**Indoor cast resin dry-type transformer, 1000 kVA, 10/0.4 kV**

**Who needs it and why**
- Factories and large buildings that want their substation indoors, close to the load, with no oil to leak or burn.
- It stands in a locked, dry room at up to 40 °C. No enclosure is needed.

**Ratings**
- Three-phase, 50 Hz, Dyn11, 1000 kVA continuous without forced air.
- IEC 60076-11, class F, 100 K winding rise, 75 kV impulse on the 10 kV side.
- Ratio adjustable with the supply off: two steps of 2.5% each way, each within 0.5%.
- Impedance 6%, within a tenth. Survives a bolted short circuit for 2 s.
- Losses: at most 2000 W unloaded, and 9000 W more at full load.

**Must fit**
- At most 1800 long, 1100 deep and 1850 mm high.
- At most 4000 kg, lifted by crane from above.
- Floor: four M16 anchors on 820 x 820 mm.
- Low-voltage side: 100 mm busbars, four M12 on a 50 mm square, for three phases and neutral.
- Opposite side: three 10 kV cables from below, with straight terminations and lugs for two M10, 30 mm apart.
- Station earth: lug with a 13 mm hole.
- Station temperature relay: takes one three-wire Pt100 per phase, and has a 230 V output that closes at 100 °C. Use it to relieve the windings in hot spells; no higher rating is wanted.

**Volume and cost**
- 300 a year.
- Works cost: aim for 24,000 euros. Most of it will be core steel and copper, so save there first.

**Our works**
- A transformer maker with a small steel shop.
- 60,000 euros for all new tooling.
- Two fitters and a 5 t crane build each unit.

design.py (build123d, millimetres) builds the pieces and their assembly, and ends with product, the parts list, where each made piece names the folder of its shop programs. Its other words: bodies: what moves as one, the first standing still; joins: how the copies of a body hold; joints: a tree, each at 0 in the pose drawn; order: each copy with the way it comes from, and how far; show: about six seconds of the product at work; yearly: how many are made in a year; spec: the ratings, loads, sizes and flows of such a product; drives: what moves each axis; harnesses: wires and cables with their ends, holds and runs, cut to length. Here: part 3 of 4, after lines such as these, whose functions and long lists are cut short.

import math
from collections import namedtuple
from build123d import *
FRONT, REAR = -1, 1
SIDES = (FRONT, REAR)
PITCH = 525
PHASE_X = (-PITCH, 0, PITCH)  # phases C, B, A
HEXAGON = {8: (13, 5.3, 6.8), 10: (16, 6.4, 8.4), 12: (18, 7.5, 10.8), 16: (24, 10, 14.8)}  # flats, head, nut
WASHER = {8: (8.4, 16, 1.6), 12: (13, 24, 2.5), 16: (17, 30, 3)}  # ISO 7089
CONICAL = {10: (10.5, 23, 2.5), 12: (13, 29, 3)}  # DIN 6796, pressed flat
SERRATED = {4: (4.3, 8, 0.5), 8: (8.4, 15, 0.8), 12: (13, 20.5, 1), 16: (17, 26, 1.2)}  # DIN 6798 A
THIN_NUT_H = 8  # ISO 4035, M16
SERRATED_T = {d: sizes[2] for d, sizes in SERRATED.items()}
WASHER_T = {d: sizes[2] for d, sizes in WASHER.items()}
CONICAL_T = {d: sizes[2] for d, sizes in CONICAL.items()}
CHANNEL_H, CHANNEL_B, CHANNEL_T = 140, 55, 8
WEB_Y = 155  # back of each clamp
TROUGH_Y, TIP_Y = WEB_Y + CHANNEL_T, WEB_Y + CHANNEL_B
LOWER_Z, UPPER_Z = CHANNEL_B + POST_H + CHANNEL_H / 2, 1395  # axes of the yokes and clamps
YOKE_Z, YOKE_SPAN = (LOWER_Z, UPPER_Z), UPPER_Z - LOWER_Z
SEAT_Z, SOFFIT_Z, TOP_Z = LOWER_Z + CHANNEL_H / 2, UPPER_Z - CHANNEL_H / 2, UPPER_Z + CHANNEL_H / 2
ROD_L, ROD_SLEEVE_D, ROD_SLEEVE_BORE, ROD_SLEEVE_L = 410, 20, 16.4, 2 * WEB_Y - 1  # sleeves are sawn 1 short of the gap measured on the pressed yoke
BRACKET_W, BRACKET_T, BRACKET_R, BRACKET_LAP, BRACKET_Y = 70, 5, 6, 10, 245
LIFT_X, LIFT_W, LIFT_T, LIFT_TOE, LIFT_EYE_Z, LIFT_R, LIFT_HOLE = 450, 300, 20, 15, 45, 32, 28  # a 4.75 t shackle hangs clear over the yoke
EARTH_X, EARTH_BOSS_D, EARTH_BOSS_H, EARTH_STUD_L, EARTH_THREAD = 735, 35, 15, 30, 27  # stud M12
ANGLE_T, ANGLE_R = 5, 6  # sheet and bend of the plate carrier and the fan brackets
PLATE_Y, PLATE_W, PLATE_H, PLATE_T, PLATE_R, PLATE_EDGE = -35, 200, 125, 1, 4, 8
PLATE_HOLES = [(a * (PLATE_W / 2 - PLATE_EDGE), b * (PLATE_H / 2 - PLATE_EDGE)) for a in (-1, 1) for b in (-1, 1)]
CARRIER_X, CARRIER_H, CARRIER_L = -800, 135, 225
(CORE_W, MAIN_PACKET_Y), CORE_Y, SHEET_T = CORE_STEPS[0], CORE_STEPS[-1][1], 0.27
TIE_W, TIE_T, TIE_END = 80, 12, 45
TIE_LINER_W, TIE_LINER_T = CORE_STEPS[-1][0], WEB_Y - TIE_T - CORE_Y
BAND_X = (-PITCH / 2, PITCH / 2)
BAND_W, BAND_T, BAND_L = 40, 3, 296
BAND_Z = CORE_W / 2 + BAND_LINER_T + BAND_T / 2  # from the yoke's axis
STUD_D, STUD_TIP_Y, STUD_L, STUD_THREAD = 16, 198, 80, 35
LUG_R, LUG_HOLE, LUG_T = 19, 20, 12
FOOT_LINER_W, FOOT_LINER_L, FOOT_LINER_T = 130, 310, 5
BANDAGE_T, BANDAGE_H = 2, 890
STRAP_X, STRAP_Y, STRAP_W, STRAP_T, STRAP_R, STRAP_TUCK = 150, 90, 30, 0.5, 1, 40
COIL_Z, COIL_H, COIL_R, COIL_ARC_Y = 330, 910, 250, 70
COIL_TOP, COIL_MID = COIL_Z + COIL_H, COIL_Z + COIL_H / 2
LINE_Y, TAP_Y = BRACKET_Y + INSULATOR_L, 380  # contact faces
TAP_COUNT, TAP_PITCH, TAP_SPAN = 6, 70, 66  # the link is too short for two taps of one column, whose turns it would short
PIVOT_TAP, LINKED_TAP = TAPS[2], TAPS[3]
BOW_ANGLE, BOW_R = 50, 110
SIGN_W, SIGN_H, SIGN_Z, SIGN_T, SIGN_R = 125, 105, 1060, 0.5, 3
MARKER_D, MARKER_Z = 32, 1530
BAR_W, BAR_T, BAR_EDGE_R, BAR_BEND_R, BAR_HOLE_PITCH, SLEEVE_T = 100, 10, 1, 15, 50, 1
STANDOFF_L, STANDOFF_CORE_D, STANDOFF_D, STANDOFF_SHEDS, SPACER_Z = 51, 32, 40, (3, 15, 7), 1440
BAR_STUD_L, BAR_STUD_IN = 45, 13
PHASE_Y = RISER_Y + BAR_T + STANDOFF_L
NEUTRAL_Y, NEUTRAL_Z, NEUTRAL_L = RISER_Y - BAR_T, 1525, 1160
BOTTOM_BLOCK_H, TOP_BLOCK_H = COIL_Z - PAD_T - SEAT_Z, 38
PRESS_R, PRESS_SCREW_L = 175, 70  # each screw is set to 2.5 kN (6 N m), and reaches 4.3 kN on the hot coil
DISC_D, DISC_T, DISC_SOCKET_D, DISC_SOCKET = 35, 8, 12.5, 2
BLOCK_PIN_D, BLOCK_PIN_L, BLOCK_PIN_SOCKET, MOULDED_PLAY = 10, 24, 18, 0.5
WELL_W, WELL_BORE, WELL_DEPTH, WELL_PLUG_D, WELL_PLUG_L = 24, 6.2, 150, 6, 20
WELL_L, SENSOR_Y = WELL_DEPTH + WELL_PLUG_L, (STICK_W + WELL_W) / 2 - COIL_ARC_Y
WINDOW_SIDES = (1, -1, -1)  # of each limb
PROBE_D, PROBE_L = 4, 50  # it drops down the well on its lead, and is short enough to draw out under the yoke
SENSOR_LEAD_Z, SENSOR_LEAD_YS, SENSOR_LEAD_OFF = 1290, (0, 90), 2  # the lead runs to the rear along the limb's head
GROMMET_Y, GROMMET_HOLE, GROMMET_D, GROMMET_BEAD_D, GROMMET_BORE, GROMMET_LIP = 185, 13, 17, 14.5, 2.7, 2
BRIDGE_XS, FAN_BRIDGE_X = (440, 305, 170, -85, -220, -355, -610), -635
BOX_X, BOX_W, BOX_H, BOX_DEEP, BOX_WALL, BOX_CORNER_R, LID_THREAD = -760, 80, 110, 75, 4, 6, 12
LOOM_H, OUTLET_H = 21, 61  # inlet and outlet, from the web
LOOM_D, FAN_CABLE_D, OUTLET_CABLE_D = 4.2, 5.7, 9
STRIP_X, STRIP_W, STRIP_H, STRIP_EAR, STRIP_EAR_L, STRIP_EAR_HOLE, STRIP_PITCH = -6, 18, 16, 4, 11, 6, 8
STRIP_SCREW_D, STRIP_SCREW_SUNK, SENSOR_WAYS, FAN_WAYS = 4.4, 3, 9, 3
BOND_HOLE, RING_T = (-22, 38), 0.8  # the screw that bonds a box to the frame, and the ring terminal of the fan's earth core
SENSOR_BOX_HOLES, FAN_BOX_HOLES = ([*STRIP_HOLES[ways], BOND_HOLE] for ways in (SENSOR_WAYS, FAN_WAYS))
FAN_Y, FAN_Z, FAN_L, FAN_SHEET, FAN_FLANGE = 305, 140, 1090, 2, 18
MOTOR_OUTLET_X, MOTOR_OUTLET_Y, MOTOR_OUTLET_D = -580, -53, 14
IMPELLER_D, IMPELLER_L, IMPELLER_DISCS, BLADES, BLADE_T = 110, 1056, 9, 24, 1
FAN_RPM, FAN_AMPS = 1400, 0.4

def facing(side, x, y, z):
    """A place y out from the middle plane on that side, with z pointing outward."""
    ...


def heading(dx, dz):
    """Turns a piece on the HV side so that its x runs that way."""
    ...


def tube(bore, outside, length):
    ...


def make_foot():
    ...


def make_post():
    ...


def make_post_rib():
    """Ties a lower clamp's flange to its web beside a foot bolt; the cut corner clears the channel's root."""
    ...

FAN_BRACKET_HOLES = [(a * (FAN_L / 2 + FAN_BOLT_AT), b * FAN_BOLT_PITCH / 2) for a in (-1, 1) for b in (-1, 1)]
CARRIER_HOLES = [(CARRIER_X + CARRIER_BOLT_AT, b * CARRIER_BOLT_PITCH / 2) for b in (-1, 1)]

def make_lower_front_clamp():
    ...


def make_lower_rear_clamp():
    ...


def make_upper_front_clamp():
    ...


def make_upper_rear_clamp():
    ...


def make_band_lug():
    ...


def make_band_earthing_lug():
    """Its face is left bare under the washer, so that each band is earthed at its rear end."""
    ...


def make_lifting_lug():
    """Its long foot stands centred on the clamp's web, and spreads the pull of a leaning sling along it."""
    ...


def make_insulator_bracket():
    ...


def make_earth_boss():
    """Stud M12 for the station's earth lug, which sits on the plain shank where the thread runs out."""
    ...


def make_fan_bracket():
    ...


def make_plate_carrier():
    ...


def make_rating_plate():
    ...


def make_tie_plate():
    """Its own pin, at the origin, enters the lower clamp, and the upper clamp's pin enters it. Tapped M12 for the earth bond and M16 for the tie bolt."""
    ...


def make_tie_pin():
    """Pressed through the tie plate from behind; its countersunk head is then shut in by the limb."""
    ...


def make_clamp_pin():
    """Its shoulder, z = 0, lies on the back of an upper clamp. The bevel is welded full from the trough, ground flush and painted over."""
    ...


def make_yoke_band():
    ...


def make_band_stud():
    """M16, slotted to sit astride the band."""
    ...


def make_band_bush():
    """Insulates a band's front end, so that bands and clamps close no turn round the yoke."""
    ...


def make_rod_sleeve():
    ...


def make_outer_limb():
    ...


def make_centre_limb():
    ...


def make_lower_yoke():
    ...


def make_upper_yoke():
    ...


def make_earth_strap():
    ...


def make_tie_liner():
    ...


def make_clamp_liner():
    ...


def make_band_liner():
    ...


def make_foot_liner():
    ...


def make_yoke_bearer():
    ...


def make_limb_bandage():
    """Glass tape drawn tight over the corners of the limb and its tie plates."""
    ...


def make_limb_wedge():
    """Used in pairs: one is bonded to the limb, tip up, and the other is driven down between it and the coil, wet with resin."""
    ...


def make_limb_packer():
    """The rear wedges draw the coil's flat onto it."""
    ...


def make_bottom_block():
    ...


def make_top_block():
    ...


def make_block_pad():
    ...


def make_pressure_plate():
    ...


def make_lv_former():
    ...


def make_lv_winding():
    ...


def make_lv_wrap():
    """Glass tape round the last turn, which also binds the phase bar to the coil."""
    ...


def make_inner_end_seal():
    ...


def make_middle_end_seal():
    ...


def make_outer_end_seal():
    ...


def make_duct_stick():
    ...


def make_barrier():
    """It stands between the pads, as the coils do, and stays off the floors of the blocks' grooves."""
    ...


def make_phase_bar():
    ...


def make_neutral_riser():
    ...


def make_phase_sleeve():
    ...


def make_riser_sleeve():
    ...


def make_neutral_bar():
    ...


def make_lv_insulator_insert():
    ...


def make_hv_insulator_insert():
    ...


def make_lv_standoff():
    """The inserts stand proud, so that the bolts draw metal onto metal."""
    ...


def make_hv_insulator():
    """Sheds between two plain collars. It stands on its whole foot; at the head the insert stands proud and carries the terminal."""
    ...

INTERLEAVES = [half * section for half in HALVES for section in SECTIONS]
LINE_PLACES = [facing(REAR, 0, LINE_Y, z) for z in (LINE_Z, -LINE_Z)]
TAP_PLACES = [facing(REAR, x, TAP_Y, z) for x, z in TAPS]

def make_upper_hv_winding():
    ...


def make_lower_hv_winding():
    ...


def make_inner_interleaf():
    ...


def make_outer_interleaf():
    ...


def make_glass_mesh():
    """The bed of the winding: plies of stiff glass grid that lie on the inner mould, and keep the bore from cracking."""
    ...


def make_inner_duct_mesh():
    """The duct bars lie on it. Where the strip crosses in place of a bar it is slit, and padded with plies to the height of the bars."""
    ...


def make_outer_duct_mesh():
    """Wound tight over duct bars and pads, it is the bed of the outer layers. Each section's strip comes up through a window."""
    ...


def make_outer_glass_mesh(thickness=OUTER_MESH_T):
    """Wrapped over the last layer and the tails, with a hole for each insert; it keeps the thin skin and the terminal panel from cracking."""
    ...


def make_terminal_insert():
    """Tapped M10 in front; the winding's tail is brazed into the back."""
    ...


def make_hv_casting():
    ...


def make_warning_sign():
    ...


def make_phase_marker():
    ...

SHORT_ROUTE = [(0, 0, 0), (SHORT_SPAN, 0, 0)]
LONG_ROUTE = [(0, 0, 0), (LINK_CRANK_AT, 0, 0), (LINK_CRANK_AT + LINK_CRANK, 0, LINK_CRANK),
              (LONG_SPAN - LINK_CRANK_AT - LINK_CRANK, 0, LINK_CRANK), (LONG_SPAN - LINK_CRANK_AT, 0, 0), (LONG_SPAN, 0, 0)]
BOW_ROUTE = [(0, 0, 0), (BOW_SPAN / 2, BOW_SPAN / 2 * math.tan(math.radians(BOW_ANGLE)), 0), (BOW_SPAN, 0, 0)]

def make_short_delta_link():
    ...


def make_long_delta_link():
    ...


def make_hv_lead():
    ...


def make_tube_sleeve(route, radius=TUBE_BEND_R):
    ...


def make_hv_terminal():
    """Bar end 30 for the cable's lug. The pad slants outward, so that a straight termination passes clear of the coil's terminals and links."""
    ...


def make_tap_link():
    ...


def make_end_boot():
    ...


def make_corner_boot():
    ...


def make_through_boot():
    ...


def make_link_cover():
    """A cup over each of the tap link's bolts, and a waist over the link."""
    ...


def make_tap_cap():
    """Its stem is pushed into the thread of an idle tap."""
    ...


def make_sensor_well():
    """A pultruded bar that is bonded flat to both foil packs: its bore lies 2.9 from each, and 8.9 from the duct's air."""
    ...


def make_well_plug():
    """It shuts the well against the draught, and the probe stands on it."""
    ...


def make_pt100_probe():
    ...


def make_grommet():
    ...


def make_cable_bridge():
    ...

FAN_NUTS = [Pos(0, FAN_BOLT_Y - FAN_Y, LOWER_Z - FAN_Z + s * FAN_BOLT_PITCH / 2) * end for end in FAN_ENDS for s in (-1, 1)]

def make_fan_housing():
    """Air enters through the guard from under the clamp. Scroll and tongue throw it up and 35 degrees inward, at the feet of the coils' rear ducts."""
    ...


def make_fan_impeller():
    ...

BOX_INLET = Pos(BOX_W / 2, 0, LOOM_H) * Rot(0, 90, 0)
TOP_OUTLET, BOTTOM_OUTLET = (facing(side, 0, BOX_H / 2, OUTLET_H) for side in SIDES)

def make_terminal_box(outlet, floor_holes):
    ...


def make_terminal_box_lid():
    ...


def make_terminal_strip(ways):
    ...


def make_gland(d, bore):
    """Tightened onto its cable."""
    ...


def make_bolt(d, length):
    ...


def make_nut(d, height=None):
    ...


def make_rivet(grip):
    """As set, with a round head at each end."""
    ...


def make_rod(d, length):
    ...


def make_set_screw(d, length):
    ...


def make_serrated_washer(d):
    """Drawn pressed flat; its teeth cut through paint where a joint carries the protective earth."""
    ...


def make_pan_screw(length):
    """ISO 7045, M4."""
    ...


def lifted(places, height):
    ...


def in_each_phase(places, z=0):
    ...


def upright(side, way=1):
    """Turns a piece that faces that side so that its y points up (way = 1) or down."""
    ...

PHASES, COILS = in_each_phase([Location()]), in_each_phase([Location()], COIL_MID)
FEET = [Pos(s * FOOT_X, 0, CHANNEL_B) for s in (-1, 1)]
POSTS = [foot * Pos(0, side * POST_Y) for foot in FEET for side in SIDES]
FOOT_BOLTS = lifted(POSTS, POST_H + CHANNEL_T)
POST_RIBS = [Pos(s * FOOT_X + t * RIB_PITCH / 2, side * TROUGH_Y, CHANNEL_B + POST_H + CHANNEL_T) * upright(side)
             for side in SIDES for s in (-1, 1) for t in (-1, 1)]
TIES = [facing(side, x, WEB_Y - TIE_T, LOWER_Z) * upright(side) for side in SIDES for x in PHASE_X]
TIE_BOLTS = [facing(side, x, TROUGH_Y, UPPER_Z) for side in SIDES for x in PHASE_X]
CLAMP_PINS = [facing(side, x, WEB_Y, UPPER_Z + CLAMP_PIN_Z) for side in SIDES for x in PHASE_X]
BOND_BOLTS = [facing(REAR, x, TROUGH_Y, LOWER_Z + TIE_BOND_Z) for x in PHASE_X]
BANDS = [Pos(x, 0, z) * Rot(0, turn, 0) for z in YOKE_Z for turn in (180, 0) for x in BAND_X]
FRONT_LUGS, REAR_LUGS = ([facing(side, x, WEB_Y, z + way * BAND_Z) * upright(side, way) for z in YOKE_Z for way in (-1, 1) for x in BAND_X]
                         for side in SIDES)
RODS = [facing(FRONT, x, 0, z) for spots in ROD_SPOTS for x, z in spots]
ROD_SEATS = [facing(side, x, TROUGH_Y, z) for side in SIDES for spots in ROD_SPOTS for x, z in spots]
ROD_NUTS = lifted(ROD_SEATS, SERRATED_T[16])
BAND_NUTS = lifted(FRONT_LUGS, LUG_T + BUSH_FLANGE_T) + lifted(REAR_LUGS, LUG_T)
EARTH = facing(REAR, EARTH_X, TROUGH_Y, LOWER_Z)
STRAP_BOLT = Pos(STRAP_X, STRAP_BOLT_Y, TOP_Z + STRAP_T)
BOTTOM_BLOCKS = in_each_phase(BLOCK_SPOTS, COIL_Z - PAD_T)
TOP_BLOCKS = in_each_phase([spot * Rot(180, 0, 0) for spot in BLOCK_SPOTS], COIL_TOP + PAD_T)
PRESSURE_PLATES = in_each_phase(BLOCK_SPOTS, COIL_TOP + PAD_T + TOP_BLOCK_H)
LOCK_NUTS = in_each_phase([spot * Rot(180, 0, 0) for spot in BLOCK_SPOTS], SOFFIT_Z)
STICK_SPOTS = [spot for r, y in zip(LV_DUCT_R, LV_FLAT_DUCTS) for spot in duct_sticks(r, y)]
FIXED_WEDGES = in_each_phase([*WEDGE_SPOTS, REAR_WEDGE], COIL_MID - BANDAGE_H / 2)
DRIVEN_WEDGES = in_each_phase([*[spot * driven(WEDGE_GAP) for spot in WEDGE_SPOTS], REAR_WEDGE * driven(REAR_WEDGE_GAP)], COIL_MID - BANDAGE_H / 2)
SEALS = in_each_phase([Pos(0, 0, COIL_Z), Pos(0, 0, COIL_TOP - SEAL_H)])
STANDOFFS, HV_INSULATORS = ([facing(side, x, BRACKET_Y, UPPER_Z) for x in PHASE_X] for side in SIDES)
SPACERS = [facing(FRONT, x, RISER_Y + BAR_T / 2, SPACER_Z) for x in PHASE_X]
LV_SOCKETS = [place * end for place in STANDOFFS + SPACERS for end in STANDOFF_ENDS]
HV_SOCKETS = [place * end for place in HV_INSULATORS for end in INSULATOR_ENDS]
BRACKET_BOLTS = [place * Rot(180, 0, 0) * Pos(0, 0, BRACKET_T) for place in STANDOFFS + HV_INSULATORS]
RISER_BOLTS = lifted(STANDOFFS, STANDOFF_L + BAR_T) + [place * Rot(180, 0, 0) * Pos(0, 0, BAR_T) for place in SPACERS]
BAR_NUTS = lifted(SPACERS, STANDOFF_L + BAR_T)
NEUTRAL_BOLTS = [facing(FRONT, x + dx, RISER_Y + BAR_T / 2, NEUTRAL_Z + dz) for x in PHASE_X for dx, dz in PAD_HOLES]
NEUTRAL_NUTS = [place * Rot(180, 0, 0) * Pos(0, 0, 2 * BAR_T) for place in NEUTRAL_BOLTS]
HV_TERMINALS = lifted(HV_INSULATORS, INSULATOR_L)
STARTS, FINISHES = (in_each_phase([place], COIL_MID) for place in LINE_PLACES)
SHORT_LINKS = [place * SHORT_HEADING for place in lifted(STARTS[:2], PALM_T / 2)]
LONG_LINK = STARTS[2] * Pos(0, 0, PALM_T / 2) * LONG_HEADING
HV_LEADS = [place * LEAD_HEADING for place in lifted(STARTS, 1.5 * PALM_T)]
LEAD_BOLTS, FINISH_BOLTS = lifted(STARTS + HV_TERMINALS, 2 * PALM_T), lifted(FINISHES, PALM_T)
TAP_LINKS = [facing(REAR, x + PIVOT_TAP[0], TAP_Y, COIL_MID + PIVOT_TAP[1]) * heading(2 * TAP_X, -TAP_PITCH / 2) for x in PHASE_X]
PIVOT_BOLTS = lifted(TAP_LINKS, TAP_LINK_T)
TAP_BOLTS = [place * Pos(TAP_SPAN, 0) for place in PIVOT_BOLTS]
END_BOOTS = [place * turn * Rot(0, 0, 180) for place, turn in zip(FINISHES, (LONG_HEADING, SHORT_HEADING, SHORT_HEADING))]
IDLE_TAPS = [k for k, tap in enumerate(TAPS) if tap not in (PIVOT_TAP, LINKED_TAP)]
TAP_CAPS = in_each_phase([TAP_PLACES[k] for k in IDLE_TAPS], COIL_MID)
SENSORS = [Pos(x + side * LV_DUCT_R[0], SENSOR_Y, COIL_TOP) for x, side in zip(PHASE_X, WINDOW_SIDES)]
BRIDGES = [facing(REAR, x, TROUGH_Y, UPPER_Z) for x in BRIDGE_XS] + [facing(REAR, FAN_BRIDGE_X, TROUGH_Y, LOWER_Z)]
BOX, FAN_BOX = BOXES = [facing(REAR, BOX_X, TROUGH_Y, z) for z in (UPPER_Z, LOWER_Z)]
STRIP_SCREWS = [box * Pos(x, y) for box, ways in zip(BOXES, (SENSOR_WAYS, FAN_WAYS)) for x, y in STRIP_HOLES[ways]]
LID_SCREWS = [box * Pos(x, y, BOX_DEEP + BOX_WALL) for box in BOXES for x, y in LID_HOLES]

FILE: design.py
# A serrated washer bites each box's floor; in the fan's box the ring terminal and a second washer lie on it
BONDS = [box * Pos(*BOND_HOLE, BOX_WALL) for box in BOXES]
RING = BONDS[1] * Pos(0, 0, SERRATED_T[4])
EARTH_SCREWS = [RING * Pos(0, 0, RING_T), BONDS[0]]
FAN = Pos(0, FAN_Y, FAN_Z)
FAN_BRACKETS = [facing(REAR, s * FAN_L / 2, TROUGH_Y, LOWER_Z) * heading(0, s) for s in (-1, 1)]
FAN_BOLTS = [facing(REAR, x, TROUGH_Y + ANGLE_T, LOWER_Z + z) for x, z in FAN_BRACKET_HOLES] + [FAN * nut for nut in lifted(FAN_NUTS, ANGLE_T)]
CARRIER = Pos(CARRIER_X, -WEB_Y, UPPER_Z) * Rot(-90, 0, 0) * heading(0, 1)
CARRIER_BOLTS = [Pos(x, ANGLE_T - WEB_Y, UPPER_Z + z) * Rot(-90, 0, 0) for x, z in CARRIER_HOLES]
PLATE = Pos(CARRIER_X, PLATE_Y, UPPER_Z) * Rot(90, -90, 0)


def at(places, piece, height=0):
    """A copy of the piece at each place, so far out along the place's z."""
    return [place * piece for place in lifted(places, height)]


if __name__ == "__main__":
    washer = {d: tube(*sizes) for d, sizes in WASHER.items()}
    conical = {d: tube(*sizes) for d, sizes in CONICAL.items()}
    serrated = {d: make_serrated_washer(d) for d in SERRATED}
    nut = {d: make_nut(d) for d in (10, 12, 16)}
    phase_sleeve, riser_sleeve = make_phase_sleeve(), make_riser_sleeve()
    lead_sleeve, link_sleeve = make_tube_sleeve(BOW_ROUTE, BOW_R), make_tube_sleeve(SHORT_ROUTE)
    corner_boot, end_boot, link_cover = make_corner_boot(), make_end_boot(), make_link_cover()
    assembly = Compound(children=[
        *at(FEET, make_foot()),  # Foot
        *at(POSTS, make_post()),  # Post
        *at(POST_RIBS, make_post_rib()),  # Post rib
        *at(FEET, make_foot_liner()),  # Foot liner
        *at(FEET, make_yoke_bearer(), FOOT_LINER_T),  # Yoke bearer
        *at(FOOT_BOLTS, serrated[12]),  # Foot washer
        *at(FOOT_BOLTS, make_bolt(12, 30), SERRATED_T[12]),  # Foot bolt
        Pos(0, -WEB_Y, LOWER_Z) * make_lower_front_clamp(),  # Lower front clamp-1
        Pos(0, WEB_Y, LOWER_Z) * make_lower_rear_clamp(),  # Lower rear clamp-1
        Pos(0, -WEB_Y, UPPER_Z) * make_upper_front_clamp(),  # Upper front clamp-1
        Pos(0, WEB_Y, UPPER_Z) * make_upper_rear_clamp(),  # Upper rear clamp-1
        *at(FRONT_LUGS, make_band_lug()),  # Band lug
        *at(REAR_LUGS, make_band_earthing_lug()),  # Band earthing lug
        *at([facing(side, s * LIFT_X, WEB_Y + (CHANNEL_T - LIFT_T) / 2, TOP_Z + LIFT_EYE_Z) * upright(side) for side in SIDES for s in (-1, 1)], make_lifting_lug()),  # Lifting lug
        *at([Pos(x, side * BRACKET_Y, UPPER_Z) * upright(side) for side in SIDES for x in PHASE_X], make_insulator_bracket()),  # Insulator bracket
        EARTH * make_earth_boss(),  # Earth boss-1
        EARTH * Pos(0, 0, EARTH_BOSS_H) * washer[12],  # Earth flat washer-1
        EARTH * Pos(0, 0, EARTH_BOSS_H + WASHER_T[12]) * conical[12],  # Earth washer-1
        EARTH * Pos(0, 0, EARTH_BOSS_H + WASHER_T[12] + CONICAL_T[12]) * nut[12],  # Earth nut-1
        CARRIER * make_plate_carrier(),  # Plate carrier-1
        *at(CARRIER_BOLTS, serrated[8]),  # Carrier washer
        *at(CARRIER_BOLTS, make_bolt(8, 14), SERRATED_T[8]),  # Carrier bolt
        PLATE * make_rating_plate(),  # Rating plate-1
        *at([PLATE * Pos(x, y) for x, y in PLATE_HOLES], make_rivet(PLATE_T + ANGLE_T), PLATE_T),  # Plate rivet
        Pos(0, 0, LOWER_Z) * make_lower_yoke(),  # Lower yoke-1
        Pos(0, 0, UPPER_Z) * make_upper_yoke(),  # Upper yoke-1
        *at([Pos(-PITCH, 0, UPPER_Z) * Rot(0, 180, 0), Pos(PITCH, 0, LOWER_Z)], make_outer_limb()),  # Outer limb
        Pos(0, 0, LOWER_Z) * make_centre_limb(),  # Centre limb-1
        *at([place * Pos(0, YOKE_SPAN / 2) for place in TIES], make_tie_liner(), -TIE_LINER_T),  # Tie liner
        *at(TIES, make_tie_plate()),  # Tie plate
        *at(TIES, make_tie_pin()),  # Tie pin
        *at(CLAMP_PINS, make_clamp_pin()),  # Clamp pin
        *at(TIE_BOLTS, serrated[16]),  # Tie washer
        *at(TIE_BOLTS, make_bolt(16, 20), SERRATED_T[16]),  # Tie bolt
        *at(BOND_BOLTS, serrated[12]),  # Bond washer
        *at(BOND_BOLTS, make_bolt(12, 20), SERRATED_T[12]),  # Bond bolt
        *at(COILS, make_limb_bandage()),  # Limb bandage
        *at([facing(side, x, CORE_Y, z) * heading(0, 1) for z in YOKE_Z for side in SIDES for x in BAND_X], make_clamp_liner()),  # Clamp liner
        *at(BANDS, make_band_liner(), CORE_W / 2),  # Band liner
        *at(BANDS, make_yoke_band(), BAND_Z - BAND_T / 2),  # Yoke band
        *at(FRONT_LUGS + REAR_LUGS, make_band_stud(), STUD_TIP_Y - STUD_L - WEB_Y),  # Band stud
        *at([place * Rot(180, 0, 0) for place in FRONT_LUGS], make_band_bush(), -LUG_T),  # Band bush
        *at(BAND_NUTS, washer[16]),  # Band washer
        *at(BAND_NUTS, nut[16], WASHER_T[16]),  # Band nut
        *at(BAND_NUTS, make_nut(16, THIN_NUT_H), WASHER_T[16] + HEXAGON[16][2]),  # Band lock nut
        *at(RODS, make_rod(16, ROD_L), ROD_L / 2),  # Clamp rod
        *at(RODS, make_rod_sleeve(), -ROD_SLEEVE_L / 2),  # Rod sleeve
        *at(ROD_SEATS, serrated[16]),  # Rod earthing washer
        *at(ROD_NUTS, washer[16]),  # Rod washer
        *at(ROD_NUTS, nut[16], WASHER_T[16]),  # Rod nut
        *at(ROD_NUTS, nut[16], WASHER_T[16] + HEXAGON[16][2]),  # Rod lock nut
        Pos(STRAP_X, 0, UPPER_Z) * make_earth_strap(),  # Earth strap-1
        STRAP_BOLT * washer[8],  # Strap washer-1
        STRAP_BOLT * Pos(0, 0, WASHER_T[8]) * serrated[8],  # Strap lock washer-1
        STRAP_BOLT * Pos(0, 0, WASHER_T[8] + SERRATED_T[8]) * make_bolt(8, 12),  # Strap bolt-1
        *at(BOTTOM_BLOCKS, tube(BLOCK_PIN_D - 4, BLOCK_PIN_D, BLOCK_PIN_L), -BOTTOM_BLOCK_H - CHANNEL_T),  # Block pin
        *at(BOTTOM_BLOCKS, make_bottom_block()),  # Bottom block
        *at(TOP_BLOCKS, make_top_block()),  # Top block
        *at(BOTTOM_BLOCKS + TOP_BLOCKS, make_block_pad()),  # Block pad
        *at(PRESSURE_PLATES, make_pressure_plate()),  # Pressure plate
        *at(PRESSURE_PLATES, make_set_screw(12, PRESS_SCREW_L), PRESS_SCREW_L - DISC_SOCKET),  # Pressing screw
        *at(LOCK_NUTS, washer[12]),  # Lock washer
        *at(LOCK_NUTS, nut[12], WASHER_T[12]),  # Lock nut
        *at(COILS, make_lv_former()),  # LV former

        *at(COILS, make_lv_winding()),  # LV winding
        *at(COILS, make_lv_wrap()),  # LV wrap
        *at(in_each_phase(STICK_SPOTS, COIL_Z), make_duct_stick()),  # Duct stick
        *at(SEALS, make_inner_end_seal()),  # Inner end seal
        *at(SEALS, make_middle_end_seal()),  # Middle end seal
        *at(SEALS, make_outer_end_seal()),  # Outer end seal
        *at(FIXED_WEDGES + DRIVEN_WEDGES, make_limb_wedge()),  # Limb wedge
        *at([facing(FRONT, x, WEB_Y + BANDAGE_T, COIL_MID) for x in PHASE_X], make_limb_packer()),  # Limb packer
        *at(COILS, make_barrier()),  # Barrier
        *at(PHASES, make_phase_bar()),  # Phase bar
        *at(PHASES, make_neutral_riser()),  # Neutral riser
        PHASES[0] * phase_sleeve,  # Red phase sleeve-1
        PHASES[1] * phase_sleeve,  # Green phase sleeve-1
        PHASES[2] * phase_sleeve,  # Yellow phase sleeve-1
        PHASES[0] * riser_sleeve,  # Red riser sleeve-1
        PHASES[1] * riser_sleeve,  # Green riser sleeve-1
        PHASES[2] * riser_sleeve,  # Yellow riser sleeve-1
        facing(FRONT, 0, NEUTRAL_Y, NEUTRAL_Z) * make_neutral_bar(),  # Neutral bar-1
        *at(NEUTRAL_BOLTS, washer[12]),  # Neutral washer
        *at(NEUTRAL_BOLTS, make_bolt(12, 40), WASHER_T[12]),  # Neutral bolt
        *at(NEUTRAL_NUTS, conical[12]),  # Neutral conical washer
        *at(NEUTRAL_NUTS, nut[12], CONICAL_T[12]),  # Neutral nut
        *at(STANDOFFS + SPACERS, make_lv_standoff()),  # LV standoff
        *at(HV_INSULATORS, make_hv_insulator()),  # HV insulator
        *at(LV_SOCKETS, make_lv_insulator_insert()),  # LV insulator insert
        *at(HV_SOCKETS, make_hv_insulator_insert()),  # HV insulator insert
        *at(BRACKET_BOLTS, conical[10]),  # Bracket washer
        *at(BRACKET_BOLTS[:3], make_bolt(10, 20), CONICAL_T[10]),  # Standoff bolt
        *at(BRACKET_BOLTS[3:], make_bolt(10, 25), CONICAL_T[10]),  # Insulator bolt
        *at(RISER_BOLTS, conical[10]),  # Riser washer
        *at(RISER_BOLTS, make_bolt(10, 25), CONICAL_T[10]),  # Riser bolt
        *at(SPACERS, make_set_screw(10, BAR_STUD_L), STANDOFF_L - BAR_STUD_IN + BAR_STUD_L),  # Bar stud
        *at(BAR_NUTS, conical[10]),  # Bar washer
        *at(BAR_NUTS, nut[10], CONICAL_T[10]),  # Bar nut
        *at(COILS, make_hv_casting()),  # HV casting
        *at(COILS, make_upper_hv_winding()),  # Upper HV winding
        *at(COILS, make_lower_hv_winding()),  # Lower HV winding
        *at(in_each_phase(INTERLEAVES, COIL_MID), make_inner_interleaf()),  # Inner interleaf
        *at(in_each_phase(INTERLEAVES, COIL_MID), make_outer_interleaf()),  # Outer interleaf
        *at(COILS, make_glass_mesh()),  # Glass mesh
        *at(COILS, make_inner_duct_mesh()),  # Inner duct mesh
        *at(COILS, make_outer_duct_mesh()),  # Outer duct mesh
        *at(COILS, make_outer_glass_mesh()),  # Outer glass mesh
        *at(in_each_phase(LINE_PLACES + TAP_PLACES, COIL_MID), make_terminal_insert()),  # Terminal insert
        Pos(0, -COIL_ARC_Y, SIGN_Z) * make_warning_sign(),  # Warning sign-1
        *at([facing(FRONT, x, PHASE_Y + BAR_T / 2 + SLEEVE_T, MARKER_Z) for x in PHASE_X], make_phase_marker()),  # Phase marker
        *at(HV_TERMINALS, make_hv_terminal()),  # HV terminal
        *at(SHORT_LINKS, make_short_delta_link()),  # Short delta link
        LONG_LINK * make_long_delta_link(),  # Long delta link-1
        *at(HV_LEADS, make_hv_lead()),  # HV lead
        SHORT_LINKS[0] * link_sleeve,  # Red link sleeve-1
        SHORT_LINKS[1] * link_sleeve,  # Green link sleeve-1
        LONG_LINK * make_tube_sleeve(LONG_ROUTE),  # Yellow link sleeve-1
        HV_LEADS[0] * lead_sleeve,  # Red lead sleeve-1
        HV_LEADS[1] * lead_sleeve,  # Green lead sleeve-1
        HV_LEADS[2] * lead_sleeve,  # Yellow lead sleeve-1
        *at(LEAD_BOLTS + FINISH_BOLTS, conical[10]),  # Terminal washer
        *at(LEAD_BOLTS, make_bolt(10, 30), CONICAL_T[10]),  # Lead bolt
        *at(FINISH_BOLTS, make_bolt(10, 25), CONICAL_T[10]),  # Link bolt
        *at(TAP_LINKS, make_tap_link()),  # Tap link
        *at(PIVOT_BOLTS + TAP_BOLTS, conical[10]),  # Tap washer
        *at(PIVOT_BOLTS + TAP_BOLTS, make_bolt(10, 20), CONICAL_T[10]),  # Tap bolt
        STARTS[0] * corner_boot,  # Red top boot-1
        STARTS[1] * corner_boot,  # Green top boot-1
        STARTS[2] * make_through_boot(),  # Yellow top boot-1
        END_BOOTS[0] * end_boot,  # Red end boot-1
        END_BOOTS[1] * end_boot,  # Green end boot-1
        END_BOOTS[2] * end_boot,  # Yellow end boot-1
        TAP_LINKS[0] * link_cover,  # Red link cover-1
        TAP_LINKS[1] * link_cover,  # Green link cover-1
        TAP_LINKS[2] * link_cover,  # Yellow link cover-1
        *at(TAP_CAPS, make_tap_cap()),  # Tap cap
        *at(SENSORS, make_sensor_well(), -WELL_L),  # Sensor well
        *at(SENSORS, make_well_plug(), -WELL_L),  # Well plug
        *at(SENSORS, make_pt100_probe(), -WELL_DEPTH),  # Pt100 probe
        *at(in_each_phase([Pos(0, GROMMET_Y)], SOFFIT_Z), make_grommet()),  # Grommet
        *at([place * heading(0, 1) for place in BRIDGES], make_cable_bridge()),  # Cable bridge
        BOX * make_terminal_box(TOP_OUTLET, SENSOR_BOX_HOLES),  # Terminal box-1
        BOX * Pos(0, 0, BOX_WALL) * make_terminal_strip(SENSOR_WAYS),  # Terminal strip-1
        BOX * BOX_INLET * make_gland(12, LOOM_D),  # Inlet gland-1
        *at(FAN_BRACKETS, make_fan_bracket()),  # Fan bracket
        FAN * make_fan_housing(),  # Fan housing-1
        FAN * make_fan_impeller(),  # Fan impeller-1
        *at(FAN_BOLTS, serrated[8]),  # Fan washer
        *at(FAN_BOLTS, make_bolt(8, 14), SERRATED_T[8]),  # Fan bolt
        FAN_BOX * make_terminal_box(BOTTOM_OUTLET, FAN_BOX_HOLES),  # Supply box-1
        FAN_BOX * Pos(0, 0, BOX_WALL) * make_terminal_strip(FAN_WAYS),  # Supply strip-1
        FAN_BOX * BOX_INLET * make_gland(12, FAN_CABLE_D),  # Supply gland-1
        *at(BONDS + EARTH_SCREWS[:1], serrated[4]),  # Earth lock washer
        *at(EARTH_SCREWS, make_pan_screw(12), SERRATED_T[4]),  # Earth screw
        *at(BOXES, make_terminal_box_lid(), BOX_DEEP),  # Terminal box lid
        *at([BOX * TOP_OUTLET, FAN_BOX * BOTTOM_OUTLET], make_gland(16, OUTLET_CABLE_D)),  # Outlet gland
        *at(STRIP_SCREWS, make_pan_screw(16), BOX_WALL + STRIP_EAR),  # Strip screw
        *at(LID_SCREWS, serrated[4]),  # Lid washer
        *at(LID_SCREWS, make_pan_screw(12), SERRATED_T[4]),  # Lid screw
    ])


# ---------------------------------------------------------------- Product

STEEL, FREE_STEEL, STAINLESS = "mild steel S235", "free-cutting steel 11SMnPb30", "stainless steel 304"
COPPER, BRASS = "copper ETP", "brass C360"
CORE_STEEL, EPOXY, G10, GRP = "grain-oriented electrical steel", "cast epoxy", "G10 laminate", "pultruded GRP"
BLUE, CORE_BLACK, RESIN_RED, BLOCK_RED = "#1c4478 paint", "#17151a paint", "#c40f18 plastic", "#ad2612 plastic"
TAN, CREAM, SOAKED_RED, TINNED = "#a07c48 plastic", "#d8c79a plastic", "#c8302c plastic", "tin"
SPRUNG = {"material": "spring steel", "finish": "zinc steel"}
COLOURS = ("Red", "Green", "Yellow")
LV_SLEEVES = "100/50, 1 kV", ("#cc3530 plastic", "#12928a plastic", "#e6dcae plastic")
HV_SLEEVES = "25/10, 10 kV", ("#c8362a plastic", "#27795a plastic", "#f0bb35 plastic")
COVER_FINISHES = ("#e8401c rubber", "#12a08c rubber", "#f0dc3c rubber")
COVER_FOLDERS = {"top boot": ("corner_boot", "corner_boot", "through_boot"), "end boot": ("end_boot",) * 3, "link cover": ("link_cover",) * 3}
UP, DOWN, LEFT, RIGHT, FORE, AFT = [0, 0, 1], [0, 0, -1], [-1, 0, 0], [1, 0, 0], [0, -1, 0], [0, 1, 0]
CLAMPS = ["Lower front clamp-1", "Lower rear clamp-1", "Upper front clamp-1", "Upper rear clamp-1"]
YOKES, LIMBS = ["Lower yoke-1", "Upper yoke-1"], ["Outer limb-1", "Centre limb-1", "Outer limb-2"]
MESHES, LAYER_CLOTHS = ["Glass mesh", "Inner duct mesh", "Outer duct mesh", "Outer glass mesh"], ["Inner interleaf", "Outer interleaf"]
*SENSOR_BRIDGES, FAN_BRIDGE = [f"Cable bridge-{k + 1}" for k in range(len(BRIDGES))]
FAN_UNIT = f"cross-flow fan {IMPELLER_D}x{IMPELLER_L} with motor, 230 V 80 W, {FAN_RPM} rpm, thermal cut-out"
FAN_PARTS = ["Fan housing-1", "Fan impeller-1"]
PHASE_NAMES = "CBA"
SLACKEN, UNSCREW, TAP_STEP = 180, 5040, round(2 * math.degrees(math.asin(TAP_PITCH / 2 / TAP_SPAN)))  # degrees
COVER_LIFT = 70


def made(material, finish, *names):
    return {name: {"folder": name.lower().replace(" ", "_"), "material": material, "finish": finish} for name in names}


def bought(kind, *names, **more):
    return {name: {"bought": kind, **more} for name in names}


def lot(name, count, index=0):
    """The copies of a piece, taken count at a time: the lot of that index."""
    return [f"{name}-{index * count + k + 1}" for k in range(count)]


def joined(copies, other, how):
    return [[copy, other, how] for copy in copies]


def put(copies, way, travel=60):
    return {"put": copies, "from": way, "travel": travel}


def fasten(names, count, index, way, travel=60):
    """One step for each of the named pieces in turn."""
    return [put(lot(name, count, index), way, travel) for name in names]


def band_studs(band):
    """The front and the rear stud of a band."""
    return lot("Band stud", 2 * len(BANDS))[band::len(BANDS)]


def band_lugs(k):
    """The lugs of a clamp: two under it, then two over it."""
    return lot(("Band lug", "Band earthing lug")[k % 2], 4, k // 2)


def insulators(k):
    """One phase's insulators, each with its inserts."""
    return {f"LV standoff-{k + 1}": lot("LV insulator insert", 2, k), f"LV standoff-{k + 4}": lot("LV insulator insert", 2, k + 3),
            f"HV insulator-{k + 1}": lot("HV insulator insert", 2, k)}


def coil_halves(k):
    return [f"Upper HV winding-{k + 1}", f"Lower HV winding-{k + 1}"]


def coil_glass(k):
    """One HV coil's meshes and interleaves."""
    return [f"{name}-{k + 1}" for name in MESHES] + [copy for name in LAYER_CLOTHS for copy in lot(name, len(INTERLEAVES), k)]


def limb_wedges(k):
    """One limb's fixed wedges, and the driven ones."""
    return [lot("Limb wedge", len(FIXED_WEDGES) // 3, index) for index in (k, k + 3)]


def frame_joins():
    joins = [["Warning sign-1", "HV casting-2", "glue"]]
    joins += joined(["Earth boss-1", FAN_BRIDGE], CLAMPS[1], "weld") + joined(SENSOR_BRIDGES, CLAMPS[3], "weld")
    for k in range(2):
        joins += joined(lot("Post", 2, k), f"Foot-{k + 1}", "weld")
        joins += joined(lot("Post rib", 4, k), CLAMPS[k], "weld")
        joins += joined([f"Foot-{k + 1}", f"Yoke bearer-{k + 1}"], f"Foot liner-{k + 1}", "glue")
        joins += joined(lot("Clamp pin", 3, k) + lot("Lifting lug", 2, k) + lot("Insulator bracket", 3, k), CLAMPS[2 + k], "weld")
        joins += joined(lot("Clamp liner", 4, k) + lot("Band liner", 4, k), YOKES[k], "glue")
    for k, channel in enumerate(CLAMPS):
        joins += joined(band_lugs(k), channel, "weld")
    for k in range(6):
        joins += [[f"Tie pin-{k + 1}", f"Tie plate-{k + 1}", "press"], [f"Tie liner-{k + 1}", LIMBS[k % 3], "glue"]]
    for k in range(8):
        joins += joined(band_studs(k), f"Yoke band-{k + 1}", "weld")
    return joins + [[f"Block pin-{k + 1}", CLAMPS[k // 2 % 2], "press"] for k in range(12)]


def phase_joins(k, colour):
    """Glue is the cured resin of the windings and tapes, and the lining of the shrink sleeves."""
    n = k + 1
    link = "Long delta link-1" if k == 2 else f"Short delta link-{n}"
    seals = [seal for pack in ("Inner", "Middle", "Outer") for seal in lot(f"{pack} end seal", 2, k)]
    halves, inserts = coil_halves(k), lot("Terminal insert", 8, k)
    fixed_wedges, driven_wedges = limb_wedges(k)
    return [
        *joined([LIMBS[k], f"Limb packer-{n}", *fixed_wedges], f"Limb bandage-{n}", "glue"),
        *[[wedge, mate, "glue"] for wedge, mate in zip(driven_wedges, fixed_wedges)],
        [f"Well plug-{n}", f"Sensor well-{n}", "glue"], [f"Pt100 probe-{n}", f"Well plug-{n}", "rests"],
        *joined([f"LV former-{n}", f"LV wrap-{n}", f"Sensor well-{n}", *seals, *lot("Duct stick", len(STICK_SPOTS), k)], f"LV winding-{n}", "glue"),
        *joined([f"Phase bar-{n}", f"Neutral riser-{n}"], f"LV winding-{n}", "weld"),
        # Silver solder, by torch, on the stripped tip of each tail
        *[[halves[i % 2], insert, "solder"] for i, insert in enumerate(inserts)],
        *[[f"HV casting-{n}", copy, "overmould"] for copy in [*coil_glass(k), *halves, *inserts]],
        *[[body, insert, "overmould"] for body, pair in insulators(k).items() for insert in pair],
        [f"Phase marker-{n}", f"{colour} phase sleeve-1", "glue"],
        *[[f"{colour} top boot-1", f"{colour} {name} sleeve-1", "snap"] for name in ("lead", "link")],
        [f"{colour} end boot-1", f"{COLOURS[k - 1]} link sleeve-1", "snap"],
        *[[f"{colour} {name} sleeve-1", copy, "glue"]
          for name, copy in (("phase", f"Phase bar-{n}"), ("riser", f"Neutral riser-{n}"), ("lead", f"HV lead-{n}"), ("link", link))],
    ]


def group(name, first, *steps):
    return {"group": name, "steps": [{"put": first}, *steps]}


def weldments():
    steps = [group(f"foot-{k + 1}", [f"Foot-{k + 1}"], put(lot("Post", 2, k), UP)) for k in range(2)]
    steps += [group(f"tie-{k + 1}", [f"Tie plate-{k + 1}"], put([f"Tie pin-{k + 1}"], (AFT, FORE)[k // 3])) for k in range(6)]
    steps += [group(f"band-{k + 1}", [f"Yoke band-{k + 1}"], *[put([stud], way) for stud, way in zip(band_studs(k), (FORE, AFT))]) for k in range(8)]
    fittings = [[put(lot("Post rib", 4), FORE)], [put(lot("Post rib", 4, 1), AFT), put(["Earth boss-1", FAN_BRIDGE], AFT)]]
    fittings += [[put(lot("Clamp pin", 3, k), back), put(lot("Lifting lug", 2, k), UP), put(lot("Insulator bracket", 3, k), way)]
                 for k, (way, back) in enumerate(((FORE, AFT), (AFT, FORE)))]
    fittings[3].append(put(SENSOR_BRIDGES, AFT, 120))
    for k, channel in enumerate(CLAMPS):
        steps.append(group(f"clamp-{k + 1}", [channel], put(band_lugs(k)[:2], DOWN), put(band_lugs(k)[2:], UP), *fittings[k]))
    return steps


def coil_shop(k, colour):
    """Winds and casts one phase's coils and insulators, and sleeves its conductors."""
    n, sticks = k + 1, len(STICK_SPOTS) // 2
    link = "Long delta link-1" if k == 2 else f"Short delta link-{n}"
    return [
        group(f"well-{n}", [f"Sensor well-{n}"], put([f"Well plug-{n}"], DOWN)),
        # Foil, film and end strips run onto the former together, pack by pack, over each ring of sticks; the foil is listed where it is complete.
        # Each bar is welded to the foil's free end at the winder's welding station, away from the coil
        group(f"LV coil-{n}", [f"LV former-{n}"],
              put([f"Neutral riser-{n}"], FORE, 200),
              {"put": lot("Inner end seal", 2, k), "in_place": "wound"},
              put(lot("Duct stick", sticks, 2 * k), DOWN, COIL_H + 20),
              put([f"@well-{n}"], UP, 700),
              {"put": lot("Middle end seal", 2, k), "in_place": "wound"},
              put(lot("Duct stick", sticks, 2 * k + 1), DOWN, COIL_H + 20),
              {"put": lot("Outer end seal", 2, k), "in_place": "wound"},
              {"put": [f"LV winding-{n}"], "in_place": "wound"},
              put([f"Phase bar-{n}"], FORE, 200),
              {"put": [f"LV wrap-{n}"], "in_place": "wound"},
              {"put": [f"{colour} phase sleeve-1", f"{colour} riser sleeve-1"], "in_place": "threaded"}),
        # On the inner mould: bed, layer, interleaf, layer, duct mesh, the mould's duct bars, duct mesh, layer, interleaf, layer.
        # The strip is listed where it is complete
        group(f"HV coil-{n}", [f"Glass mesh-{n}"],
              {"put": lot("Inner interleaf", len(INTERLEAVES), k), "in_place": "wound"},
              {"put": [f"Inner duct mesh-{n}"], "in_place": "wound"},
              {"put": [f"Outer duct mesh-{n}"], "in_place": "wound"},
              {"put": lot("Outer interleaf", len(INTERLEAVES), k), "in_place": "wound"},
              {"put": coil_halves(k), "in_place": "wound"},
              # Each insert is brazed on while its tail stands straight out, with a chill clamp on it and a shield on the coil; cleaned, it is bent to its place
              put(lot("Terminal insert", 8, k), AFT),
              {"put": [f"Outer glass mesh-{n}"], "in_place": "wound"},
              {"put": [f"HV casting-{n}"], "in_place": "poured"}),
        *[group(f"cast {body}", pair, {"put": [body], "in_place": "poured"}) for body, pair in insulators(k).items()],
        group(f"link-{n}", [link], {"put": [f"{colour} link sleeve-1"], "in_place": "threaded"}),
        group(f"lead-{n}", [f"HV lead-{n}"], {"put": [f"{colour} lead sleeve-1"], "in_place": "threaded"}),
    ]


def clamp_yoke(k):
    """Liners, bands, channels and rods of the lower (0) or upper (1) yoke."""
    clear = STUD_TIP_Y - WEB_Y + 1
    steps = [
        put(lot("Clamp liner", 2, 2 * k), (FORE, UP)[k], 400), put(lot("Clamp liner", 2, 2 * k + 1), AFT, 400),
        put(lot("Band liner", 4, k), AFT, 600),
        *[{"put": [band], "path": [[0, 0, -15], [0, 700, 0]]} for band in lot("@band", 2, 2 * k)],
        *[put([band], UP, 1400) for band in lot("@band", 2, 2 * k + 1)],
        {"put": [f"@clamp-{2 * k + 1}"], "path": [[0, -clear, 0], [0, 0, 1500]]},
        put([f"@clamp-{2 * k + 2}"], AFT, 400),
        put(lot("Rod sleeve", 2, 2 * k), LEFT, 200), put(lot("Rod sleeve", 2, 2 * k + 1), RIGHT, 200),
        put(lot("Clamp rod", 4, k), FORE, ROD_L + 60), put(lot("Band bush", 4, k), FORE),
    ]
    for i, way in enumerate((FORE, AFT)):
        steps += fasten(["Rod earthing washer", "Rod washer", "Rod nut", "Rod lock nut", "Band washer", "Band nut", "Band lock nut"], 4, 2 * i + k, way)
    return steps


def from_the_side(copies, dy):
    """Into the room behind a bracket or bar, and then along the axis."""
    return {"put": copies, "path": [[0, dy, 0], [90, 0, 0], [0, math.copysign(1, dy), 0]]}


def under_the_flange(copies, side):
    """Into a clamp's trough, and then down."""
    return {"put": copies, "path": [[0, 0, 55], [0, side * 350, 0]]}


def over_blocks(name, k):
    """The copies over the front (0) or rear (1) blocks."""
    return [copy for phase in range(3) for copy in lot(name, 2, 2 * phase + k)]


def assembly_order():
    steps = weldments()
    for k, colour in enumerate(COLOURS):
        steps += coil_shop(k, colour)
    steps += [
        {"put": lot("@foot", 2)},
        *fasten(["Foot liner", "Yoke bearer"], 2, 0, UP, 100),
        # The core is stacked book by book, lying down, and its upper yoke laced in later; here each member goes in whole
        put([YOKES[0]], UP, 100), put(LIMBS, UP, 200),
        *[put(lot(name, 3, k), way, 400) for k, way in enumerate((FORE, AFT)) for name in ("Tie liner", "@tie")],
        # The tie plates lie loose until their pins have found the lower clamps' holes
        *clamp_yoke(0),
        *[under_the_flange(lot(name, 4)[k::2], side) for k, side in enumerate(SIDES) for name in ("Foot washer", "Foot bolt")],
        # The upper clamps go on as a jig and are drawn up until all pins bear; the plates are bonded and bound so, and the clamps come off again for the coils
        *fasten(["Bond washer", "Bond bolt"], 3, 0, AFT, 400),
        {"put": lot("Limb bandage", 3), "in_place": "wound"},
        put(lot("Limb packer", 3) + lot("Limb wedge", len(FIXED_WEDGES)), UP, 1400),
        *fasten(["Block pin", "Bottom block", "Block pad"], 12, 0, UP, 1300),
        # The barriers are set into their grooves by hand, and the HV coils turned into line by a straightedge across their panels.
        # The cranked bars don't pass an HV bore, so the LV coils go in last
        *fasten(["Barrier", "@HV coil", "@LV coil"], 3, 0, UP, 1300),
        put(lot("Limb wedge", len(DRIVEN_WEDGES), 1), UP, 1400),
        put(lot("Block pad", 12, 1), UP, 500), *fasten(["Top block", "Pressure plate"], 12, 0, UP, 500),
        put([YOKES[1]], UP, 400),
        *clamp_yoke(1),
        # The tie bolts stay slack until the pressing screws have taken up the play of the pins, so that a crane finds none
        *[from_the_side(lot(name, 3, k), side * 25) for k, side in enumerate(SIDES) for name in ("Tie washer", "Tie bolt")],
        *[put(over_blocks(name, k), way, 250) for k, way in enumerate((FORE, AFT)) for name in ("Lock washer", "Lock nut")],
        *[under_the_flange(over_blocks("Pressing screw", k), side) for k, side in enumerate(SIDES)],
        *fasten(["Earth strap", "Strap washer", "Strap lock washer", "Strap bolt"], 1, 0, UP, 100),
        # A hand springs each bar forward until the standoff's insert drops into the sleeve's window
        put(lot("@cast LV standoff", 3), UP, 350),
        *[from_the_side(lot(name, 3), 25) for name in ("Bracket washer", "Standoff bolt")],
        *[from_the_side(lot(name, 3), -27) for name in ("Riser washer", "Riser bolt")],
        put(lot("@cast LV standoff", 3, 1), UP, 300),
        *[from_the_side(lot(name, 3, 1), 25.5) for name in ("Riser washer", "Riser bolt")],
        *fasten(["Bar stud", "Bar washer", "Bar nut"], 3, 0, FORE),
        put(["Neutral bar-1"], UP, 250),
        *[{"put": lot(name, 2, k), "path": [[0, -40.5, 0], [90 if k % 2 else -90, 0, 0]]} for k in range(6) for name in ("Neutral washer", "Neutral bolt")],
        *fasten(["Neutral conical washer", "Neutral nut"], 12, 0, AFT, 30),
        put(lot("@cast HV insulator", 3), AFT, 150),
        from_the_side(lot("Bracket washer", 3, 1), -30), from_the_side(lot("Insulator bolt", 3), -30),
        put(lot("Tap link", 3), AFT), *fasten(["Tap washer", "Tap bolt"], 6, 0, AFT),
        put(lot("HV terminal", 3), AFT), put(lot("@link", 2), AFT), put(["@link-3"], AFT), put(lot("@lead", 3), AFT, 150),
        put(lot("Terminal washer", 9), AFT), put(lot("Lead bolt", 6), AFT), put(lot("Link bolt", 3), AFT),
        *fasten(["Earth flat washer", "Earth washer", "Earth nut"], 1, 0, AFT),
        group("plate", ["Plate carrier-1"], put(["Rating plate-1"], LEFT), put(lot("Plate rivet", 4), LEFT)),
        put(["@plate"], LEFT, 100), *fasten(["Carrier washer", "Carrier bolt"], 2, 0, AFT),
        put(lot("Fan bracket", 2), AFT, 120), *fasten(["Fan washer", "Fan bolt"], 4, 0, AFT),
        put(FAN_PARTS, AFT, 300), *fasten(["Fan washer", "Fan bolt"], 2, 2, LEFT), *fasten(["Fan washer", "Fan bolt"], 2, 3, RIGHT),
        *[{"put": [probe], "path": [[0, 0, WELL_DEPTH + 2], [side * 100, 0, 0], [0, -400, 0]]} for probe, side in zip(lot("Pt100 probe", 3), WINDOW_SIDES)],
        {"put": lot("Grommet", 3), "path": [[0, 0, 20], [80, 0, 0], [0, 150, 0]]},
        group("box-1", ["Terminal box-1"], put(["Inlet gland-1"], RIGHT), put(["Outlet gland-1"], UP)),
        group("box-2", ["Supply box-1"], put(["Supply gland-1"], RIGHT), put(["Outlet gland-2"], DOWN)),
        put(lot("@box", 2), AFT, 120), put(["Terminal strip-1", "Supply strip-1"], AFT, 120), put(lot("Strip screw", 4), AFT, 120),
        put(lot("Earth lock washer", 2), AFT, 120), put(["Earth lock washer-3"], AFT, 120), put(lot("Earth screw", 2), AFT, 120),
        put(lot("Terminal box lid", 2), AFT), *fasten(["Lid washer", "Lid screw"], 8, 0, AFT),
        *[put([f"{colour} {name}-1" for colour in COLOURS], AFT) for name in COVER_FOLDERS], put(lot("Tap cap", len(TAP_CAPS)), AFT),
        put(["Warning sign-1", *lot("Phase marker", 3)], FORE),
    ]
    return steps


def tap_covers(k, phase):
    """What is pulled off a coil's taps by hand: the name of its body, its copy, and its place."""
    caps = [(f"cap {tap + 1} {phase}", copy, COILS[k] * TAP_PLACES[tap]) for tap, copy in zip(IDLE_TAPS, lot("Tap cap", len(IDLE_TAPS), k))]
    return [(f"link cover {phase}", f"{COLOURS[k]} link cover-1", TAP_LINKS[k]), *caps]


def tap_bodies(k, phase):
    return {**{name: [copy] for name, copy, _ in tap_covers(k, phase)},
            f"pivot bolt {phase}": [f"Tap bolt-{k + 1}", f"Tap washer-{k + 1}"],
            f"tap link {phase}": [f"Tap link-{k + 1}"],
            f"tap bolt {phase}": [f"Tap bolt-{k + 4}", f"Tap washer-{k + 4}"]}


def tap_joints(k, phase):
    """Off circuit, and with the covers pulled off, one bolt is slackened and the other unscrewed; the link then swings to the next tap."""
    # The hinge reaches two of the five places; for the others the link is stepped on about its other bolt
    pivot, linked = ([PHASE_X[k] + x, TAP_Y, COIL_MID + z] for x, z in (PIVOT_TAP, LINKED_TAP))
    bolt = {"type": "screw", "axis": AFT, "pitch": 1.5, "range": [0, UNSCREW], "comes_out": True}
    return [
        *[{"name": name, "type": "slide", "on": "frame", "moves": name, "at": list(place.position), "axis": AFT, "range": [0, COVER_LIFT], "loose": True}
          for name, _, place in tap_covers(k, phase)],
        {"name": f"pivot bolt {phase}", "on": "frame", "moves": f"pivot bolt {phase}", "at": pivot, **bolt},
        {"name": f"tap link {phase}", "type": "hinge", "on": "frame", "moves": f"tap link {phase}", "at": pivot, "axis": FORE,
         "after": {f"pivot bolt {phase}": SLACKEN, f"tap bolt {phase}": UNSCREW}, "holds_by": [f"Tap washer-{k + 1}", f"Tap link-{k + 1}"]},
        {"name": f"tap bolt {phase}", "on": "frame", "moves": f"tap bolt {phase}", "at": linked, **bolt},
    ]


def on_strip(strip, z):
    return {"on": strip, "by": "ferrule", "out": RIGHT, "row": DOWN, "pitch": STRIP_PITCH,
            "at": [BOX_X + STRIP_X + STRIP_W / 2, TROUGH_Y + BOX_WALL + STRIP_H / 2, z]}


def in_gland(gland, z):
    return {"by": gland, "at": [BOX_X + BOX_W / 2 + 7, TROUGH_Y + LOOM_H, z], "along": LEFT}


def tied(bridge, x, z):
    return {"tie": bridge, "at": [x, TROUGH_Y + LOOM_H, z], "along": LEFT}


def fan_harness():
    motor = {"on": FAN_PARTS[0], "by": "lead", "at": [MOTOR_OUTLET_X, FAN_Y + MOTOR_OUTLET_Y, FAN_Z], "out": FORE}
    bond = {"on": "Earth screw-1", "by": "ring M4", "at": list(RING.position), "out": RIGHT, "row": AFT}
    cores = [["L", "1", "1", "brown", FAN_AMPS], ["N", "2", "2", "blue", FAN_AMPS], ["PE", "3", "3", "green-yellow", 0]]
    return {"name": "Fan", "after": "Earth screw-1", "ends": {"box": on_strip("Supply strip-1", LOWER_Z), "motor": motor, "bond": bond},
            "holds": {"gland": in_gland("Supply gland-1", LOWER_Z), "tie": tied(FAN_BRIDGE, FAN_BRIDGE_X, LOWER_Z)},
            "runs": [["motor", 115, "tie", 79, "gland", 41, "box"], ["box", 63, "bond"]],
            "wires": [["PE", "box.3", "bond.1", "0.75 mm2 green-yellow"]],
            "cables": [{"kind": "3x0.75 silicone cable", "d": FAN_CABLE_D, "from": "motor", "to": "box", "cores": cores}]}

def sensor_harness():
    # The probes come with their leads; the ferrules are crimped on once these are through grommets and gland
    ends = {"box": {**on_strip("Terminal strip-1", UPPER_Z), "fitted_in_place": True}}
    holds = {f"t{k + 1}": tied(SENSOR_BRIDGES[k], x, UPPER_Z) for k, x in enumerate(BRIDGE_XS)}
    holds["gland"] = in_gland("Inlet gland-1", UPPER_Z)
    braided = [["gA", 122, "t1", 136, "t2", 136, "t3", 257, "t4", 136, "t5", 136, "t6", 257, "t7", 104, "gland"], ["gB", 122, "t4"], ["gC", 122, "t7"]]
    for k, (phase, x, side) in enumerate(zip(PHASE_NAMES, PHASE_X, WINDOW_SIDES)):
        mouth, limb_x = SENSORS[k].position, x + side * (CORE_W / 2 + SENSOR_LEAD_OFF)
        ends[phase] = {"on": f"Pt100 probe-{k + 1}", "by": "lead", "at": [mouth.X, mouth.Y, mouth.Z - WELL_DEPTH + PROBE_L], "out": UP, "row": RIGHT, "pitch": 1.2}
        # Dabs of silicone, which peel off, seal the well's mouth and hold the lead on limb and tie plate
        holds[f"well{phase}"] = {"by": "glue", "on": f"Sensor well-{k + 1}", "at": list(mouth), "along": UP}
        for i, y in enumerate(SENSOR_LEAD_YS):
            holds[f"limb{phase}{i + 1}"] = {"by": "glue", "on": LIMBS[k], "at": [limb_x, y, SENSOR_LEAD_Z], "along": AFT}
        holds[f"plate{phase}"] = {"by": "glue", "on": f"Tie plate-{k + 4}", "at": [x + side * TIE_W / 4, WEB_Y + SENSOR_LEAD_OFF, SENSOR_LEAD_Z], "along": [-side, 0, 0]}
        holds[f"g{phase}"] = {"by": f"Grommet-{k + 1}", "at": [x, GROMMET_Y, SOFFIT_Z + CHANNEL_T / 2], "along": UP}
        braided.append([phase, 101, f"well{phase}", 100, f"limb{phase}1", 92, f"limb{phase}2", 120, f"plate{phase}", 62, f"g{phase}"])
    cores = (("+", "white"), ("-", "red"), (" sense", "red"))
    return {"name": "Sensors", "after": "Strip screw-1", "ends": ends, "holds": holds,
            "runs": [*[{"via": via, "cover": "grey braid"} for via in braided], ["gland", 45, "box"]],
            "wires": [[f"Pt100 {phase}{net}", f"{phase}.{i + 1}", f"box.{3 * k + i + 1}", f"AWG24 {colour} PTFE", 0.001]
                      for k, phase in enumerate(PHASE_NAMES) for i, (net, colour) in enumerate(cores)]}
